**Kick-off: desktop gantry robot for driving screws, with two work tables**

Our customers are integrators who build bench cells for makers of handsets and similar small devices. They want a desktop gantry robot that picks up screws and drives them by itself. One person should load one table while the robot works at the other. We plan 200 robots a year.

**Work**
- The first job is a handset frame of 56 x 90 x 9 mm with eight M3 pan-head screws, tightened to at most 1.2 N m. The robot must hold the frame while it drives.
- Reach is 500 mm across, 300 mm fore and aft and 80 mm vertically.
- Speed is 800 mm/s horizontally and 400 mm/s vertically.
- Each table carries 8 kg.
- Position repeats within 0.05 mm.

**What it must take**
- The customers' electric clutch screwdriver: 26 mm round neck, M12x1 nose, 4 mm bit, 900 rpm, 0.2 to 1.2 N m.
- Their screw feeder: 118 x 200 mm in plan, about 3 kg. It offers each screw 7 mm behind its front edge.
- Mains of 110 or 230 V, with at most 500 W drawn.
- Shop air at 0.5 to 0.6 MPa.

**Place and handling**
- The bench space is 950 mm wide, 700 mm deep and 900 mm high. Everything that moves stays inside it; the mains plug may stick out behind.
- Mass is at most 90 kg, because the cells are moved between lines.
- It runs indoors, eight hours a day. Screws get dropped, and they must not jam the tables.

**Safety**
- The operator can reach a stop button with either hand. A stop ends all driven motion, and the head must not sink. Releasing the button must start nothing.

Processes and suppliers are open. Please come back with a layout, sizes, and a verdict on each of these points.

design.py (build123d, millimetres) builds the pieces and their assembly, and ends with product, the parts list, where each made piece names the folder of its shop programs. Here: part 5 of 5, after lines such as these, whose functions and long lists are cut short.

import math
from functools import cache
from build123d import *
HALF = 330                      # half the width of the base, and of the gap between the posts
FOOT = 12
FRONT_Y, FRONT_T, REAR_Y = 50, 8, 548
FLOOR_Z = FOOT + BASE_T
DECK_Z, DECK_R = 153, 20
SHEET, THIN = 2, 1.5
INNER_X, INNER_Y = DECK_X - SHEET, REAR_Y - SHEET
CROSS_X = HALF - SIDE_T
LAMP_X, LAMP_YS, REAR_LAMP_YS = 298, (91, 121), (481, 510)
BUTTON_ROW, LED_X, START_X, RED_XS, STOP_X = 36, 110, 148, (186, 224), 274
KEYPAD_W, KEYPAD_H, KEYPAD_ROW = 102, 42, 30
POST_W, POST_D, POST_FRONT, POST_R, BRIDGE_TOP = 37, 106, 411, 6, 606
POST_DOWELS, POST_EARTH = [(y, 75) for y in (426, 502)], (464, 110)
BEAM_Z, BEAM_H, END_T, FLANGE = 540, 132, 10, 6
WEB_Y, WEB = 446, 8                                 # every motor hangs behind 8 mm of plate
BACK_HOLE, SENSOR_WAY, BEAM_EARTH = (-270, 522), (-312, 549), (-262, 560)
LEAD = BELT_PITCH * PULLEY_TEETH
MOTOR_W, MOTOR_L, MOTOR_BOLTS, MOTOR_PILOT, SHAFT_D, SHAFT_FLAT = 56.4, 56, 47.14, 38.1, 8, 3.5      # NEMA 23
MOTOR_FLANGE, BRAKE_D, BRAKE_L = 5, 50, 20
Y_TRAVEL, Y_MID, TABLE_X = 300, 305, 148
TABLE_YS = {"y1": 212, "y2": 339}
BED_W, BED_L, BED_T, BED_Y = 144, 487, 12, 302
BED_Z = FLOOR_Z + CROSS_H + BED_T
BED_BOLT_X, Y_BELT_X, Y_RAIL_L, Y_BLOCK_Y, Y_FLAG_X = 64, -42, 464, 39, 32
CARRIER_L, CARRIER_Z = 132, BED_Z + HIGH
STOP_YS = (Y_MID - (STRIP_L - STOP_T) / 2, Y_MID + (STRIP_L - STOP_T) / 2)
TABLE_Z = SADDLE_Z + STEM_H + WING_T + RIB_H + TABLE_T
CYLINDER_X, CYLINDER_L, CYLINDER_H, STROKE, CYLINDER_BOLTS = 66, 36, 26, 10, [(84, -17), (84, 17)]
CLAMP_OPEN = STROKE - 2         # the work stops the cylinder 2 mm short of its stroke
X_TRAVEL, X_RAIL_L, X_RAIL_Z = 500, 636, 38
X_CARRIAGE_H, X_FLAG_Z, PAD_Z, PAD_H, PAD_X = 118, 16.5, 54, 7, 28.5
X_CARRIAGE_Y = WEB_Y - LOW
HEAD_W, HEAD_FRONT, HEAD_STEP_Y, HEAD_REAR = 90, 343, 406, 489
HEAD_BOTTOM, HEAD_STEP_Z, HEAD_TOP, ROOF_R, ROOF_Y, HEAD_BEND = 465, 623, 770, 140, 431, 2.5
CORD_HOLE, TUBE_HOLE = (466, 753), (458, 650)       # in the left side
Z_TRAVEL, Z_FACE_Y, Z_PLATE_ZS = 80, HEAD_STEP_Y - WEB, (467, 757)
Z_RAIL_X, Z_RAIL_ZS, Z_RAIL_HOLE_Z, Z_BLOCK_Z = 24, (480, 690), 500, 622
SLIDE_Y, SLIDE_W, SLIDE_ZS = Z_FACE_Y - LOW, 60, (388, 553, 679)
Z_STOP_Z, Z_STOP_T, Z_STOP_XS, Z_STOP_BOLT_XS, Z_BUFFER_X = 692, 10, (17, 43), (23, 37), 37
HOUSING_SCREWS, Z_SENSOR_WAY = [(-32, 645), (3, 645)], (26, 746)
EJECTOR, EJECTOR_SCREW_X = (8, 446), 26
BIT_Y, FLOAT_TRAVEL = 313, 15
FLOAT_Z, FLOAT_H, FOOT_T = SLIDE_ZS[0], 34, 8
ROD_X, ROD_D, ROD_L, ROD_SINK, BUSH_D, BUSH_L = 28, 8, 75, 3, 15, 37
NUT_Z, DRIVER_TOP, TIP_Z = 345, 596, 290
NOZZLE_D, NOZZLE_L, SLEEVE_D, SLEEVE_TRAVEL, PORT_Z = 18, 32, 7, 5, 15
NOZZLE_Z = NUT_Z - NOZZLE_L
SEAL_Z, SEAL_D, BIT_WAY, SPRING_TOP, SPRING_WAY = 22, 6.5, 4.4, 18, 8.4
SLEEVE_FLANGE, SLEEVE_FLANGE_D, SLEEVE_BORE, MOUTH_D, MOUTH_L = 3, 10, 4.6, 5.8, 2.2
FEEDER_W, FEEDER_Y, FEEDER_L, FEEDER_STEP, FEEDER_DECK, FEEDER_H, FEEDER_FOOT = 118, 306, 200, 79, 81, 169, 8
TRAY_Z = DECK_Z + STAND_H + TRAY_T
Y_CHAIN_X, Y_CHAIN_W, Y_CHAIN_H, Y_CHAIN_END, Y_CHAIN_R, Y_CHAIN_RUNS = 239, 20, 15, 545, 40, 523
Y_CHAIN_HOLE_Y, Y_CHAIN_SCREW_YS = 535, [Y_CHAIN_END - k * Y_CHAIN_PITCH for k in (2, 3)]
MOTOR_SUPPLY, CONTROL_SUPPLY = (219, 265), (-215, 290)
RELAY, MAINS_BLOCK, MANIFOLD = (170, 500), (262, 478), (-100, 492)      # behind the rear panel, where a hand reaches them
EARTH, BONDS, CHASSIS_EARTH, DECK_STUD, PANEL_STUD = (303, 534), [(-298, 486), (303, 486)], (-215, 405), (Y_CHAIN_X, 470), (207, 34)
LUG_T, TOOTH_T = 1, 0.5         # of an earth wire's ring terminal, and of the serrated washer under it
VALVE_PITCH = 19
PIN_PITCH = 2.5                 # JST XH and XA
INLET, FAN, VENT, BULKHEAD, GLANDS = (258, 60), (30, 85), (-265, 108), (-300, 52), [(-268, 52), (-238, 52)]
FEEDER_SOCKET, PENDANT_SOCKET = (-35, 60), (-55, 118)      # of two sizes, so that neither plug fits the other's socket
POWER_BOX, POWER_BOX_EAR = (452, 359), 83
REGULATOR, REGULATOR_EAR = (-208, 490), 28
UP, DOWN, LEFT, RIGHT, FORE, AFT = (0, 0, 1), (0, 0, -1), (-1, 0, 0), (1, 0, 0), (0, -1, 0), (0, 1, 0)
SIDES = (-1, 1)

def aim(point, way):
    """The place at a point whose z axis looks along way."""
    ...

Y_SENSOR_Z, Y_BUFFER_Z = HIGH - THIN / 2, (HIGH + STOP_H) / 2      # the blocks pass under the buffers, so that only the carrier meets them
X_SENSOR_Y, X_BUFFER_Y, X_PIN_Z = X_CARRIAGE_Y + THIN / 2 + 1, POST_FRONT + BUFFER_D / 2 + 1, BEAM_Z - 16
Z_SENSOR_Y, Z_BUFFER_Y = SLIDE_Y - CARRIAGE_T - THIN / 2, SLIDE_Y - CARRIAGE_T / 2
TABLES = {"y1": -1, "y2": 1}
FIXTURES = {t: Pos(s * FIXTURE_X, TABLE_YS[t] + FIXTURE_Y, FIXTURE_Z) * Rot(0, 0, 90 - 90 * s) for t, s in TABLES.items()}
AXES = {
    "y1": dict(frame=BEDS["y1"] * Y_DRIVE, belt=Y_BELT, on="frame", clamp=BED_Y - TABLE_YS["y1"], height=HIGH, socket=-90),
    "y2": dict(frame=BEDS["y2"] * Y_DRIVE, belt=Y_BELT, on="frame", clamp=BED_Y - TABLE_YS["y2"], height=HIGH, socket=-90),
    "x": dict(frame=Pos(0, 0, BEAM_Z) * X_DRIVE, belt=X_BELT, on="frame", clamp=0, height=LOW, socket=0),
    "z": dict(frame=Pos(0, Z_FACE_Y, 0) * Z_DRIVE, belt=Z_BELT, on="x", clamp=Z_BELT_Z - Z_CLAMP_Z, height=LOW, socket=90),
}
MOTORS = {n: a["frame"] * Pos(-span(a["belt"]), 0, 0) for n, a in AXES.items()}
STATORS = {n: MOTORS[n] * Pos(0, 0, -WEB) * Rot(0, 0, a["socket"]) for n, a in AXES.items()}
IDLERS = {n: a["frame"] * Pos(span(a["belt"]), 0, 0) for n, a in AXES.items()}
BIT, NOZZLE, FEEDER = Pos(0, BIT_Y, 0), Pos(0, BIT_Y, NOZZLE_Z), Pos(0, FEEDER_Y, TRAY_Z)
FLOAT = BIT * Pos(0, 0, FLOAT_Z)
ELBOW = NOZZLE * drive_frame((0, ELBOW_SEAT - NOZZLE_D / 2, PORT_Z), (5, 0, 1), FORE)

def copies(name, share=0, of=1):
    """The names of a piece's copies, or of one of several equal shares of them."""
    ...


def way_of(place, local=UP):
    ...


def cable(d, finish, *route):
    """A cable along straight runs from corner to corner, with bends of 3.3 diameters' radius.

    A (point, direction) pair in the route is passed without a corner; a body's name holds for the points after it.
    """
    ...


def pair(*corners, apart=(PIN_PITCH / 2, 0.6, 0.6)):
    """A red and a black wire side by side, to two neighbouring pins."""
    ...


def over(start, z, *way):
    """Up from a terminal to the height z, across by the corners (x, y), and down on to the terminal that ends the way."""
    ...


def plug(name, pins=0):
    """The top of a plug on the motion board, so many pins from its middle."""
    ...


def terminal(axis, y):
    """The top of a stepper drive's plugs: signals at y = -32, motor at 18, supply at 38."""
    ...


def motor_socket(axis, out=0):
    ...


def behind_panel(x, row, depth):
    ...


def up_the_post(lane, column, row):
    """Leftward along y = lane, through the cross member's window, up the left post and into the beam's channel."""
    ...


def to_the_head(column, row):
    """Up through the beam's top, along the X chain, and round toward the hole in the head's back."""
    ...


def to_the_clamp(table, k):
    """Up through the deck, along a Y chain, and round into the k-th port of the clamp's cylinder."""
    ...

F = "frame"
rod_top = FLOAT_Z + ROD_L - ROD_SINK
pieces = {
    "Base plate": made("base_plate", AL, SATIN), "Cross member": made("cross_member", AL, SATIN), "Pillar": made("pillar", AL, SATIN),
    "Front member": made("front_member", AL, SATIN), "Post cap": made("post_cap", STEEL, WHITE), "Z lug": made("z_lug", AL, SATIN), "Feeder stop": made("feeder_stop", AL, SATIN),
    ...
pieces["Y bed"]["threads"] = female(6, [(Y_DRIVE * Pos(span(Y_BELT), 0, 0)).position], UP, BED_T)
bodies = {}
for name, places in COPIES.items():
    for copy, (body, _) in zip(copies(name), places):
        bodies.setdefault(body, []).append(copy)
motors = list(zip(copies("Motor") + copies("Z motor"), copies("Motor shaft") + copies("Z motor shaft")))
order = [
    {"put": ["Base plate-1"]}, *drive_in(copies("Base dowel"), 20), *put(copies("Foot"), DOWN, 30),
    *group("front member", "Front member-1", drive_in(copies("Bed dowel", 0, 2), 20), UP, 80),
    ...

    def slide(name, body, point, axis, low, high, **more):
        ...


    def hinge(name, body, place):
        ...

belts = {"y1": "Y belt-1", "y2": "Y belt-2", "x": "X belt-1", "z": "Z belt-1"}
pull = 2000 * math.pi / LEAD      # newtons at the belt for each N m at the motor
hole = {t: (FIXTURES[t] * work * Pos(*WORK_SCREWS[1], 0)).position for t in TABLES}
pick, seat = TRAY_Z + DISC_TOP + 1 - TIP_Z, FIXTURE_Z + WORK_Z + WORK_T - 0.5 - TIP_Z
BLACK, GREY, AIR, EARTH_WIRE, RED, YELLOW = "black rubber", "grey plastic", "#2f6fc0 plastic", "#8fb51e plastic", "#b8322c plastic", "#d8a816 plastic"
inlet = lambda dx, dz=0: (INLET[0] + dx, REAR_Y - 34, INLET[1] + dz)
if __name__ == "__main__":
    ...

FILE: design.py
    block = lambda dx, end: (MAINS_BLOCK[0] + dx, MAINS_BLOCK[1] + 8 * end, FLOOR_Z + 20)
    live, switched = [lambda dx, end=end: (RELAY[0] + dx, RELAY[1] + 22 * end, FLOOR_Z + 38) for end in (1, -1)]      # the relay's two rows of terminals
    motor_supply = lambda dx: (MOTOR_SUPPLY[0] + dx, MOTOR_SUPPLY[1] + 101, FOOT + 18)
    control_supply = lambda dx: (CONTROL_SUPPLY[0] + dx, CONTROL_SUPPLY[1] + 58, FOOT + 18)
    valve = lambda k, dy: (MANIFOLD[0] + VALVE_PITCH * (k - 1.5), MANIFOLD[1] + dy, FLOOR_Z + 42)
    lug = lambda at, dx, dy, z=FLOOR_Z: (at[0] + dx, at[1] + dy, z + TOOTH_T + LUG_T)
    rear = lambda hole, out: (hole[0], REAR_Y + out, hole[1])
    up_to = lambda point, z: [point, (point[0], point[1], z)]
    down_to = lambda point, z: up_to(point, z)[::-1]
    stop = lambda s, dx, z: [behind_panel(s * STOP_X + dx, BUTTON_ROW - 9, 30), (s * STOP_X + dx, 38, 84), (s * STOP_X + dx, 38, z)]
    y_sensor = lambda t: [(TABLES[t] * TABLE_X + x, STOP_YS[0] + 10, BED_Z + Y_SENSOR_Z - 5) for x in (Y_FLAG_X + 3.5, BED_W / 2 + 8)]
    box_top, box_bottom = POWER_BOX[1] + 74, POWER_BOX[1] - 74
    elbow_mouth = (ELBOW * Pos(0, 14, 7.5)).position
    brake_socket = lambda out: (STATORS["z"] * Pos(BRAKE_D / 2 + 4 + out, 0, -MOTOR_L - 10)).position
    cables = [
        cable(5.5, GREY, inlet(4, 4), *down_to(block(0, 1), INLET[1] + 4)),
        cable(5.5, GREY, *over(block(0, -1), 64, motor_supply(43))),
        cable(5.5, GREY, *up_to(block(13, -1), 64), (275, 428, 62), (240, 415, 33), (-190, 424, 33), (-250, 385, 52), *down_to(control_supply(-35), 52)),
        cable(5, GREY, *over(block(-14, 1), 82, live(14))),
        cable(5, BLACK, *up_to(switched(-14), 83), (132, 460, 78), (112, 460, 33), (-235, 460, 33), (GLANDS[0][0], 480, 52), rear(GLANDS[0], -30), rear(GLANDS[0], 32), ((GLANDS[0][0], 580, 85), UP),
              ((-311, 545, 175), (-0.3, -0.7, 0.65)), ((-319, 500, 214), (0, -0.75, 0.65)), ((-316, 466, box_bottom), UP)),

        cable(2.5, EARTH_WIRE, inlet(18, -8), (INLET[0] + 18, 504, INLET[1] - 8), (EARTH[0], 504, 45), (EARTH[0], 515, FLOOR_Z + 2), lug(EARTH, 0, -5)),
        cable(2.5, EARTH_WIRE, (MAINS_BLOCK[0] + 20, MAINS_BLOCK[1] - 10, FLOOR_Z + 12), (298, MAINS_BLOCK[1] - 10, FLOOR_Z + 10), lug(BONDS[1], -3, -4)),
        cable(2.5, EARTH_WIRE, (DECK_STUD[0] + 4.5, DECK_STUD[1], DECK_Z - 3.3), (DECK_STUD[0] + 28, DECK_STUD[1], DECK_Z - 3.3), (286, 494, 110), (286, 494, FLOOR_Z + 3), lug(BONDS[1], -5, 0)),
        cable(2.5, EARTH_WIRE, (PANEL_STUD[0] + 4.5, INNER_Y - 1.3, PANEL_STUD[1]), (226, INNER_Y - 1.3, PANEL_STUD[1]), (240, 520, FLOOR_Z + 2), (292, 500, FLOOR_Z + 2), lug(BONDS[1], -2, 4.5)),
        *[cable(2.5, EARTH_WIRE, lug(bond, s * 2, -4.5), (s * 307, 459, FLOOR_Z + 4), (s * 307, 459, 92), (s * (CROSS_X - 1.5), POST_EARTH[0], POST_EARTH[1] - 5)) for s, bond in zip(SIDES, BONDS)],
        cable(2.5, EARTH_WIRE, lug(BONDS[0], 3, -4), (-284, 464, 44), (-284, 428, 44), (-240, CHASSIS_EARTH[1], FOOT + 2), lug(CHASSIS_EARTH, -5, 0, FOOT)),
        cable(2.5, EARTH_WIRE, lug(BONDS[0], 5, 0), (-284, BONDS[0][1], FLOOR_Z + 3), (-290, 483, 83), (-304, 470, 83), *up_the_post(0, 0, 2.3)[2:], (-280, 470, 530), (-262, 470, 545),
              (BEAM_EARTH[0], WEB_Y + WEB + 1.5, BEAM_EARTH[1] - 5)),

        cable(5, RED, *up_to(motor_supply(-19), 56), (240, 405, 56), (240, 456, 56), (208, 480, 66), (206, 538, 80), (RELAY[0], 538, 82), live(0)),
        cable(5, RED, *up_to(switched(14), 79), (241, 472, 77), (241, 400, 76), *down_to(terminal("z", 42), 76)),
        cable(5, RED, *up_to(switched(3), 85), (200, 459, 73), (250, 466, 70), (250, 428, 72), (250, 392, 85), (-30, 372, 85), *down_to(terminal("x", 34), 85)),
        *[cable(4, RED, *over(terminal(a, y0), 56, (s * 100, terminal(a, y0)[1] - 22), (s * 100, terminal(b, 38)[1] + 22), terminal(b, 38))) for s, a, y0, b in ((1, "z", 34, "y2"), (-1, "x", 42, "y1"))],
        cable(4, RED, *up_to(control_supply(30), 51), (-150, 236, 51), *down_to(plug("24 V"), 51)),
        *[cable(3.5, GREY, *over(plug(n), z, *way, terminal(n, -32))) for n, z, way in (("y1", 56, []), ("y2", 50, []), ("x", 45, [(-64, 222), (-64, 305)]), ("z", 56, []))],

        cable(4.5, BLACK, *up_to(terminal("y1", 18), 64), (-168, 190, 64), (-168, 385, 64), (-245, 420, 64), (-245, 465, 63), motor_socket("y1", 21), motor_socket("y1")),
        cable(4.5, BLACK, *up_to(terminal("y2", 18), 68), (135, 225, 68), (135, 385, 68), (54, 420, 64), motor_socket("y2", 18), motor_socket("y2")),
        cable(4.5, BLACK, *up_to(terminal("x", 18), 78.5), (-110, 410, 78.5), *up_the_post(410, -1, 1), (150, 464, 536.5), motor_socket("x", 35), motor_socket("x")),
        cable(4.5, BLACK, *up_to(terminal("z", 18), 78.5), (40, 418, 78.5), *up_the_post(418, 0, 1), (-308, 470, 536.5), (-287, 497.5, 536.5), *to_the_head(-1, -1),
              (-19.5, 467, 746), (38, 467, 746), motor_socket("z", 16), motor_socket("z")),
        cable(3, BLACK, *up_to(plug("brake"), 67.3), (16, 400, 67.3), (-100, 403, 67.3), (-150, 432, 67.3), *up_the_post(432, 0, -2.2), (-316, 470, 547.7), (-306, 508.5, 548), (-293, 508.5, 560),
              *to_the_head(1, 1), (-30.5, 470, 740), (30, 470, 741), brake_socket(13), brake_socket(0)),
        cable(3, GREY, *y_sensor("y1"), (-68, 80, 60), (-68, 110, 60), *down_to(plug("y1 home"), 60)),
        cable(3, GREY, *y_sensor("y2"), (228, 80, 86), (-60, 80, 86), (-60, 122, 86), *down_to(plug("y2 home"), 86)),

        cable(3, GREY, *up_to(plug("x home"), 71.5), (-95, 200, 71.5), (-95, 410, 71.5), *up_the_post(410, -1, -1), (SENSOR_WAY[0], 464, 543.5), (SENSOR_WAY[0] - 3, X_SENSOR_Y + 6.7, BEAM_Z + X_FLAG_Z - 1)),
        cable(3, GREY, *up_to(plug("z home"), 71.5), (-88, 208, 71.5), (-88, 418, 71.5), *up_the_post(418, 0, -1), (-312, 470, 543.5), (-287, 504, 550), *to_the_head(0, -1),
              (-25, 445, 746), (Z_SENSOR_WAY[0], 425, 746), (Z_SENSOR_WAY[0], 376, 746), (6, Z_SENSOR_Y - 5, 712), (6, Z_SENSOR_Y - 5, Z_STOP_Z - 3), (Z_RAIL_X - 3.5, Z_SENSOR_Y - 5, Z_STOP_Z - 3)),
        cable(3, GREY, *up_to(plug("vacuum"), 71.5), (-62, 225, 71.5), (-62, 425, 71.5), *up_the_post(425, 1, -1), (-317, 476, 543.5), (-304, 503, 543.5), (-293, 503, 562), *to_the_head(0, 1),
              (-25, 475.5, 740), (24, 479, 741), (24, 481, 672), *down_to((22, EJECTOR[1], HEAD_STEP_Z + THIN + 34), 672)),
        cable(5, BLACK, (-308, 466, box_top), (-308, 466, 468), (BACK_HOLE[0], 540, 468), (BACK_HOLE[0], 540, BACK_HOLE[1]), (BACK_HOLE[0], 494, BACK_HOLE[1]), (-287, 508.5, 556), *to_the_head(1, -1),
              ((-30.5, 484, 747), FORE), ((-HEAD_W / 2 + 3, *CORD_HOLE), LEFT), ((-HEAD_W / 2 - 4, *CORD_HOLE), LEFT), ((-94, 446, 722), (-0.6, -1, -0.35)), ((-106, 410, 721), (-0.05, -1, 0.4)),
              "float", ((-102, 364, 749), (0.3, -1, 0.55)), ((-72, 334, 762), (1, -0.6, -0.1)), ((-29, 318, 739), (0.75, -0.15, -0.7)), ((0, BIT_Y, DRIVER_TOP + 96), DOWN), (0, BIT_Y, DRIVER_TOP - 4)),
        cable(4, BLACK, *up_to(plug("driver"), 58), (-24, 300, 58), (-80, 385, 58), (-236, 400, 57), (-236, 500, 57), rear(GLANDS[1], -22), rear(GLANDS[1], 38),
              ((GLANDS[1][0], 586, 75), UP), ((-288, 572, 165), (-0.1, -0.3, 1)), ((-262, 545, 270), (0.08, -0.12, 1)), ((-272, 535, 364), (-0.35, -0.05, 1)),
              ((-312, 526, 440), (-0.3, -0.5, 0.7)), ((-320, 496, 458), FORE), ((-320, 478, box_top), DOWN)),

        *[wire for s, name in zip(SIDES, ("left buttons", "right buttons")) for k, (x, depth) in enumerate([(LED_X, 13), *[(x, 22) for x in (START_X, *RED_XS)]])
          for wire in pair(behind_panel(s * x, BUTTON_ROW - 3, depth), (s * x, 27, 90), (s * x, 27, 76 - 3 * k), (plug(name, 2 * k - 3)[0], 27, 76 - 3 * k), *down_to(plug(name, 2 * k - 3), 76 - 3 * k))],
        cable(3, GREY, behind_panel(0, KEYPAD_ROW, 12), behind_panel(0, KEYPAD_ROW, 28), (0, 40, 72), *down_to(plug("keypad"), 72)),
        *[wire for s, name in zip(SIDES, ("left lamps", "right lamps")) for k, y in enumerate(LAMP_YS)
          for wire in pair((s * LAMP_X, y, DECK_Z - 32), (s * LAMP_X, y, 81 + 10 * k), (plug(name, 2 * k - 1)[0] + s * 20, y, 81 + 10 * k), *down_to(plug(name, 2 * k - 1), 81 + 10 * k))],
        *[wire for k, y in enumerate(REAR_LAMP_YS)
          for wire in pair((LAMP_X, y, DECK_Z - 32), (LAMP_X, y, 72 + 4 * k), (280 - 5 * k, 462, 72 + 4 * k), (280 - 5 * k, 240 + 5 * k, 74 + 4 * k), *down_to(plug("rear lamps", 2 * k - 1), 76 + 4 * k),
                           apart=(0.6, -PIN_PITCH / 2, 0.6))],
        # Two cores each, for the two channels of the stop circuit; then five cores to the relay's coil, its holding contact and its NC contact
        *[cable(3, YELLOW, *up_to(plug("stops", s), 62), (s * 12, 95, 62), (s * 12, 38, 64), *stop(s, -3 * s, 64)[::-1]) for s in SIDES],
        cable(3, YELLOW, *stop(1, 3, 47), *stop(-1, -3, 47)[::-1]),
        cable(4, YELLOW, *up_to(plug("relay"), 52), (43, 396, 52), (234, 412, 48), (234, 462, 48), (215, 495, 48), (RELAY[0] + 22, 495, 48)),
        *[wire for k in range(4) for wire in pair(*up_to(plug("valves", 2 * k - 3), 52), (plug("valves", 2 * k - 3)[0], 440, 52), (plug("valves", 2 * k - 3)[0], 466 + 4 * k, 78), *down_to(valve(k, 4 * k - 26), 78))],
        *pair(*up_to(plug("fan"), 54), (24, 320, 54), (24, 490, 48), (24, INNER_Y - 25, FAN[1] - 39)),
        cable(3.5, GREY, *up_to(plug("feeder"), 60), (-18, 320, 60), (-18, 490, 60), rear(FEEDER_SOCKET, -34), rear(FEEDER_SOCKET, -10)),
        cable(3.5, GREY, *up_to(plug("pendant"), 73), (-54, 318, 73), (-54, 440, 62), (-54, 520, 62), rear(PENDANT_SOCKET, -28), rear(PENDANT_SOCKET, -10)),
        cable(4, BLACK, rear(FEEDER_SOCKET, 10), rear(FEEDER_SOCKET, 30), (FEEDER_SOCKET[0], REAR_Y + 30, TRAY_Z + 30), (FEEDER_SOCKET[0], FEEDER_Y + FEEDER_L, TRAY_Z + 30)),

        cable(6, BLACK, ((REGULATOR[0] - 30, 547, REGULATOR[1] - 8), LEFT), ((-285, 544, 478), (-1, -0.1, -0.3)), ((-321, 537, 425), DOWN), ((-326, 545, 300), (-0.08, 0.1, -1)), ((-358, 564, 160), (-0.1, 0.2, -1)),
              ((BULKHEAD[0], 584, 78), DOWN), rear(BULKHEAD, 36), rear(BULKHEAD, -52), (-262, 496, FLOOR_Z + 10), (MANIFOLD[0] - 2 * VALVE_PITCH, 496, FLOOR_Z + 10)),
        cable(4, AIR, *up_to(valve(2, 22), 80), (-125, 541, 80), (-282, 541, 78.5), (-282, 476, 78.5), *up_the_post(0, 1, 1)[2:], (-314, 476, 536.5), (-299, 497.5, 536.5), (-293, 497.5, 566), *to_the_head(-1, 1),
              (-19.5, 469, 745), (37, 479, 756), (37, 479, 645), (-6, 476, 645), (-6, EJECTOR[1] + 9, 645)),
        # The vacuum tube's loop beside the head pays out as the slide goes down.
        cable(4, "clear", "x", ((EJECTOR[0] - 21, EJECTOR[1], TUBE_HOLE[1]), LEFT), ((3 - HEAD_W / 2, *TUBE_HOLE), LEFT), ((-HEAD_W / 2 - 4, *TUBE_HOLE), LEFT),
              ((-100, 440, 652), (-0.15, -1, 0.05)), ((-78, 392, 648), (0.4, -1, -0.25)),
              "float", ((-64, 330, 600), (0.3, -0.6, -0.75)), ((-32, 295, 515), (0.35, -0.2, -1)), ((-9, 287, 432), (0.12, 0, -1)), ((-6, 287, 378), DOWN), (elbow_mouth, way_of(ELBOW, FORE))),
        *[cable(4, AIR, *up_to(valve(1, 6 + 9 * k), 90 - 5 * k), (-150, Y_CHAIN_HOLE_Y, 90 - 5 * k), (-Y_CHAIN_X + 2.1 - 4.2 * k, Y_CHAIN_HOLE_Y, 90 - 5 * k), *to_the_clamp("y1", 1 - k)) for k in (0, 1)],
        *[cable(4, AIR, *up_to(valve(3, 6 + 9 * k), 88 + 5 * k), (-20, 467, 88 + 5 * k), (222, 467, 88 + 5 * k), (Y_CHAIN_X + 2.1 - 4.2 * k, Y_CHAIN_HOLE_Y, 88 + 5 * k), *to_the_clamp("y2", k)) for k in (0, 1)],
    ]

    posts = ["Left post-1", "Right post-1"]
    dowel_hosts = {"Base dowel": ["Base plate-1"], "Bed dowel": ["Front member-1", "Cross member-1"], "Side dowel": ["Cross member-1"], "Post dowel": posts,
                   "Bridge dowel": posts, "Web dowel": ["Beam-1"], "Console pin": ["Front plate-1"], "Z plate dowel": ["X carriage-1"], "Foot dowel": ["Z slide-1"],
                   "Saddle dowel": copies("Y carrier"), "Table dowel": copies("Saddle"), "Riser dowel": copies("Riser"), "Nest dowel": copies("Fixture plate")}

    product = {
        "name": "Desktop screw fastening gantry robot with two tables",
        "yearly": 200,
        "pieces": pieces,
        "bodies": bodies,
        # Every screw on a rail, motor, pulley, carriage or the head and the idlers' axles go in with medium threadlocker. The nozzle's threads stay dry: it comes off by its flats to change the bit.
        "joins": [
            *[["Console face-1", other, "weld"] for other in ("Left cheek-1", "Right cheek-1", *copies("Grip tray"))],
            ["Head wing-1", "Head housing-1", "weld"], ["Head roof-1", "Head cover-1", "weld"],
            *[[lip, "Deck-1", "weld"] for lip in copies("Slot lip")],
            ["Housing nut-3", "Head wing-1", "press"], *[[plug, "Deck-1", "snap"] for plug in copies("Blanking plug")],
            *[[nut, "Head housing-1", "press"] for nut in copies("Housing nut")[:2] + copies("Small housing nut")], *[[nut, "Chain shelf-1", "press"] for nut in copies("Shelf nut")],
            *[[nut, "Deck-1", "press"] for nut in copies("Deck nut")], ["Earth stud-1", "Rear panel-1", "press"], ["Earth stud-2", "Deck-1", "press"],
            *[[dowel, host, "press"] for name, hosts in dowel_hosts.items() for k, host in enumerate(hosts) for dowel in copies(name, k, len(hosts))],
            *[[ring, f"Idler-{k + 1}", "press"] for k in range(4) for ring in copies("Outer ring", k, 4)],
            ["Keypad-1", "Console face-1", "glue"], ["Feeder lid-1", "Feeder case-1", "rests"], ["Driver neck-1", "Float block-1", "clamp"],
            *[[f"Work frame-{n}", f"Nest-{n}", "rests"] for n in (1, 2)], *[[f"Work cover-{n}", f"Work frame-{n}", "rests"] for n in (1, 2)],
        ],
        "joints": [
            *[slide(t, F, (s * TABLE_X, TABLE_YS[t], CARRIER_Z), AFT, Y_MID - Y_TRAVEL / 2 - TABLE_YS[t], Y_MID + Y_TRAVEL / 2 - TABLE_YS[t]) for t, s in TABLES.items()],
            slide("x", F, (0, X_CARRIAGE_Y, BEAM_Z), RIGHT, -X_TRAVEL / 2, X_TRAVEL / 2),
            slide("z", "x", (Z_RAIL_X, SLIDE_Y, Z_BLOCK_Z), UP, -Z_TRAVEL, 0, after={"x": -TABLE_X, "y1": -50}),      # over a fixture or the feeder the program stops it higher
            slide("float", "z", FLOAT.position, UP, 0, FLOAT_TRAVEL), slide("sleeve", "float", NOZZLE.position, UP, 0, SLEEVE_TRAVEL),
            hinge("bit", "float", aim(NOZZLE.position, DOWN)),      # forward is clockwise from above, for right-hand screws
            *[slide(f"{t} clamp", t, (FIXTURES[t] * Pos(CYLINDER_X, 0, 19)).position, (s, 0, 0), 0, CLAMP_OPEN) for t, s in TABLES.items()],
            *[hinge(f"{n} rotor", a["on"], MOTORS[n]) for n, a in AXES.items()], *[hinge(f"{n} idler", a["on"], IDLERS[n]) for n, a in AXES.items()],
        ],
        "stops": [
            {"joint": "float", "at": 0, "between": ["Float block-1", "Float foot-1"]}, {"joint": "float", "at": FLOAT_TRAVEL, "between": ["Float block-1", "Float stop screw-1"]},
            {"joint": "sleeve", "at": 0, "between": ["Pickup sleeve-1", "Nozzle cap-1"]}, {"joint": "sleeve", "at": SLEEVE_TRAVEL, "between": ["Pickup sleeve-1", "Nozzle body-1"]},
        ],
        "couples": [
            *[{"follows": f"{n} rotor", "drive": n, "ratio": 360 / LEAD, "between": [f"Pulley-{k + 1}", f"Belt jaw-{k + 1}"], "belt": belts[n]} for k, n in enumerate(AXES)],
            *[{"follows": f"{n} idler", "drive": f"{n} rotor", "between": [f"Idler-{k + 1}", f"Pulley-{k + 1}"], "belt": belts[n]} for k, n in enumerate(AXES)],
        ],
        "drives": [
            *[{"joint": n, "by": list(motors[k]), "rated": round(pull * (0.8 if n == "z" else 0.6)), "peak": round(pull * 1.2), "speed": 400 if n == "z" else 800, "brake": n == "z"} for k, n in enumerate(AXES)],
            {"joint": "bit", "by": ["Driver nose-1", "Bit-1"], "rated": 0.3, "peak": 1.2, "speed": 5400},      # running at 900 rpm, and at the clutch's highest setting
            *[{"joint": f"{t} clamp", "by": [f"Cylinder-{k + 1}", f"Cylinder yoke-{k + 1}"], "rated": 78, "peak": 94, "speed": 100} for k, t in enumerate(TABLES)],
        ],
        "tools": [{"on": "Driver nose-1", "at": [0, BIT_Y, TIP_Z], "payload_kg": 0.01}, *[{"on": f"Table-{k + 1}", "at": [s * TABLE_X, TABLE_YS[t], TABLE_Z], "payload_kg": 8} for k, (t, s) in enumerate(TABLES.items())]],
        "springs": [
            *[{"copy": copy, "from": ["z", [s * ROD_X, BIT_Y, rod_top]], "to": ["float", [s * ROD_X, BIT_Y, FLOAT_Z + BUSH_L]]} for copy, s in zip(copies("Float spring"), SIDES)],
            {"copy": "Nozzle spring-1", "from": ["float", [0, BIT_Y, NOZZLE_Z + SPRING_TOP]], "to": ["sleeve", [0, BIT_Y, NOZZLE_Z + SLEEVE_FLANGE]]},
        ],
        "slings": [["X chain-1", F, "x"], ["Left chain-1", F, "y1"], ["Right chain-1", F, "y2"]],
        "cables": cables,
        "order": order,
        "show": [
            {"move": {"z": pick, "y1": BIT_Y - hole["y1"].Y, "y2": -170}, "seconds": 0.7}, {"move": {"z": 0, "y2 clamp": CLAMP_OPEN}, "seconds": 0.3},
            {"move": {"x": hole["y1"].X}, "seconds": 0.5}, {"move": {"z": seat, "y2 clamp": 0}, "seconds": 0.3},
            {"move": {"z": seat - 10, "float": 8, "sleeve": 2, "bit": 1440}, "seconds": 0.6}, {"move": {"z": 0, "float": 0, "sleeve": 0}, "seconds": 0.3},
            {"move": {"x": 0, "y1": -50, "y2": BIT_Y - hole["y2"].Y}, "seconds": 0.6}, {"move": {"z": pick, "y1 clamp": CLAMP_OPEN}, "seconds": 0.3}, {"move": {"z": 0}, "seconds": 0.3},
            {"move": {"x": hole["y2"].X}, "seconds": 0.5}, {"move": {"z": seat, "y1 clamp": 0}, "seconds": 0.3},
            {"move": {"z": seat - 10, "float": 8, "sleeve": 2, "bit": 2880}, "seconds": 0.6}, {"move": {"z": 0, "float": 0, "sleeve": 0}, "seconds": 0.3},
            {"move": {"x": 0, "y1": 0, "y2": 0}, "seconds": 0.5},
        ],
        "carries": [{"on": [table], "newtons": 80} for table in copies("Table")],
        "spec": {"size": [2 * (HALF + POST_W), None, HEAD_TOP], "grams": 80000, "volts": 230, "watts": 500,
                 "mates": [["Y bed-1", "NEMA 23"], ["Beam-1", "NEMA 23"], ["Z plate-1", "NEMA 23"]],
                 # The nozzle's air is drawn in at 0.6 bar below the room's
                 "flows": [{"of": "air", "bar": 0.6, "in": [0, BIT_Y, TIP_Z + 1], "out": list((ELBOW * Pos(0, 13, 7.5)).position), "bore": 0.7}],
                 "loads": [{"on": "Driver nose-1", "newtons": 77, "way": [0, 0, 1]}, {"joint": "bit", "newton_metres": 1.2}]},
    }
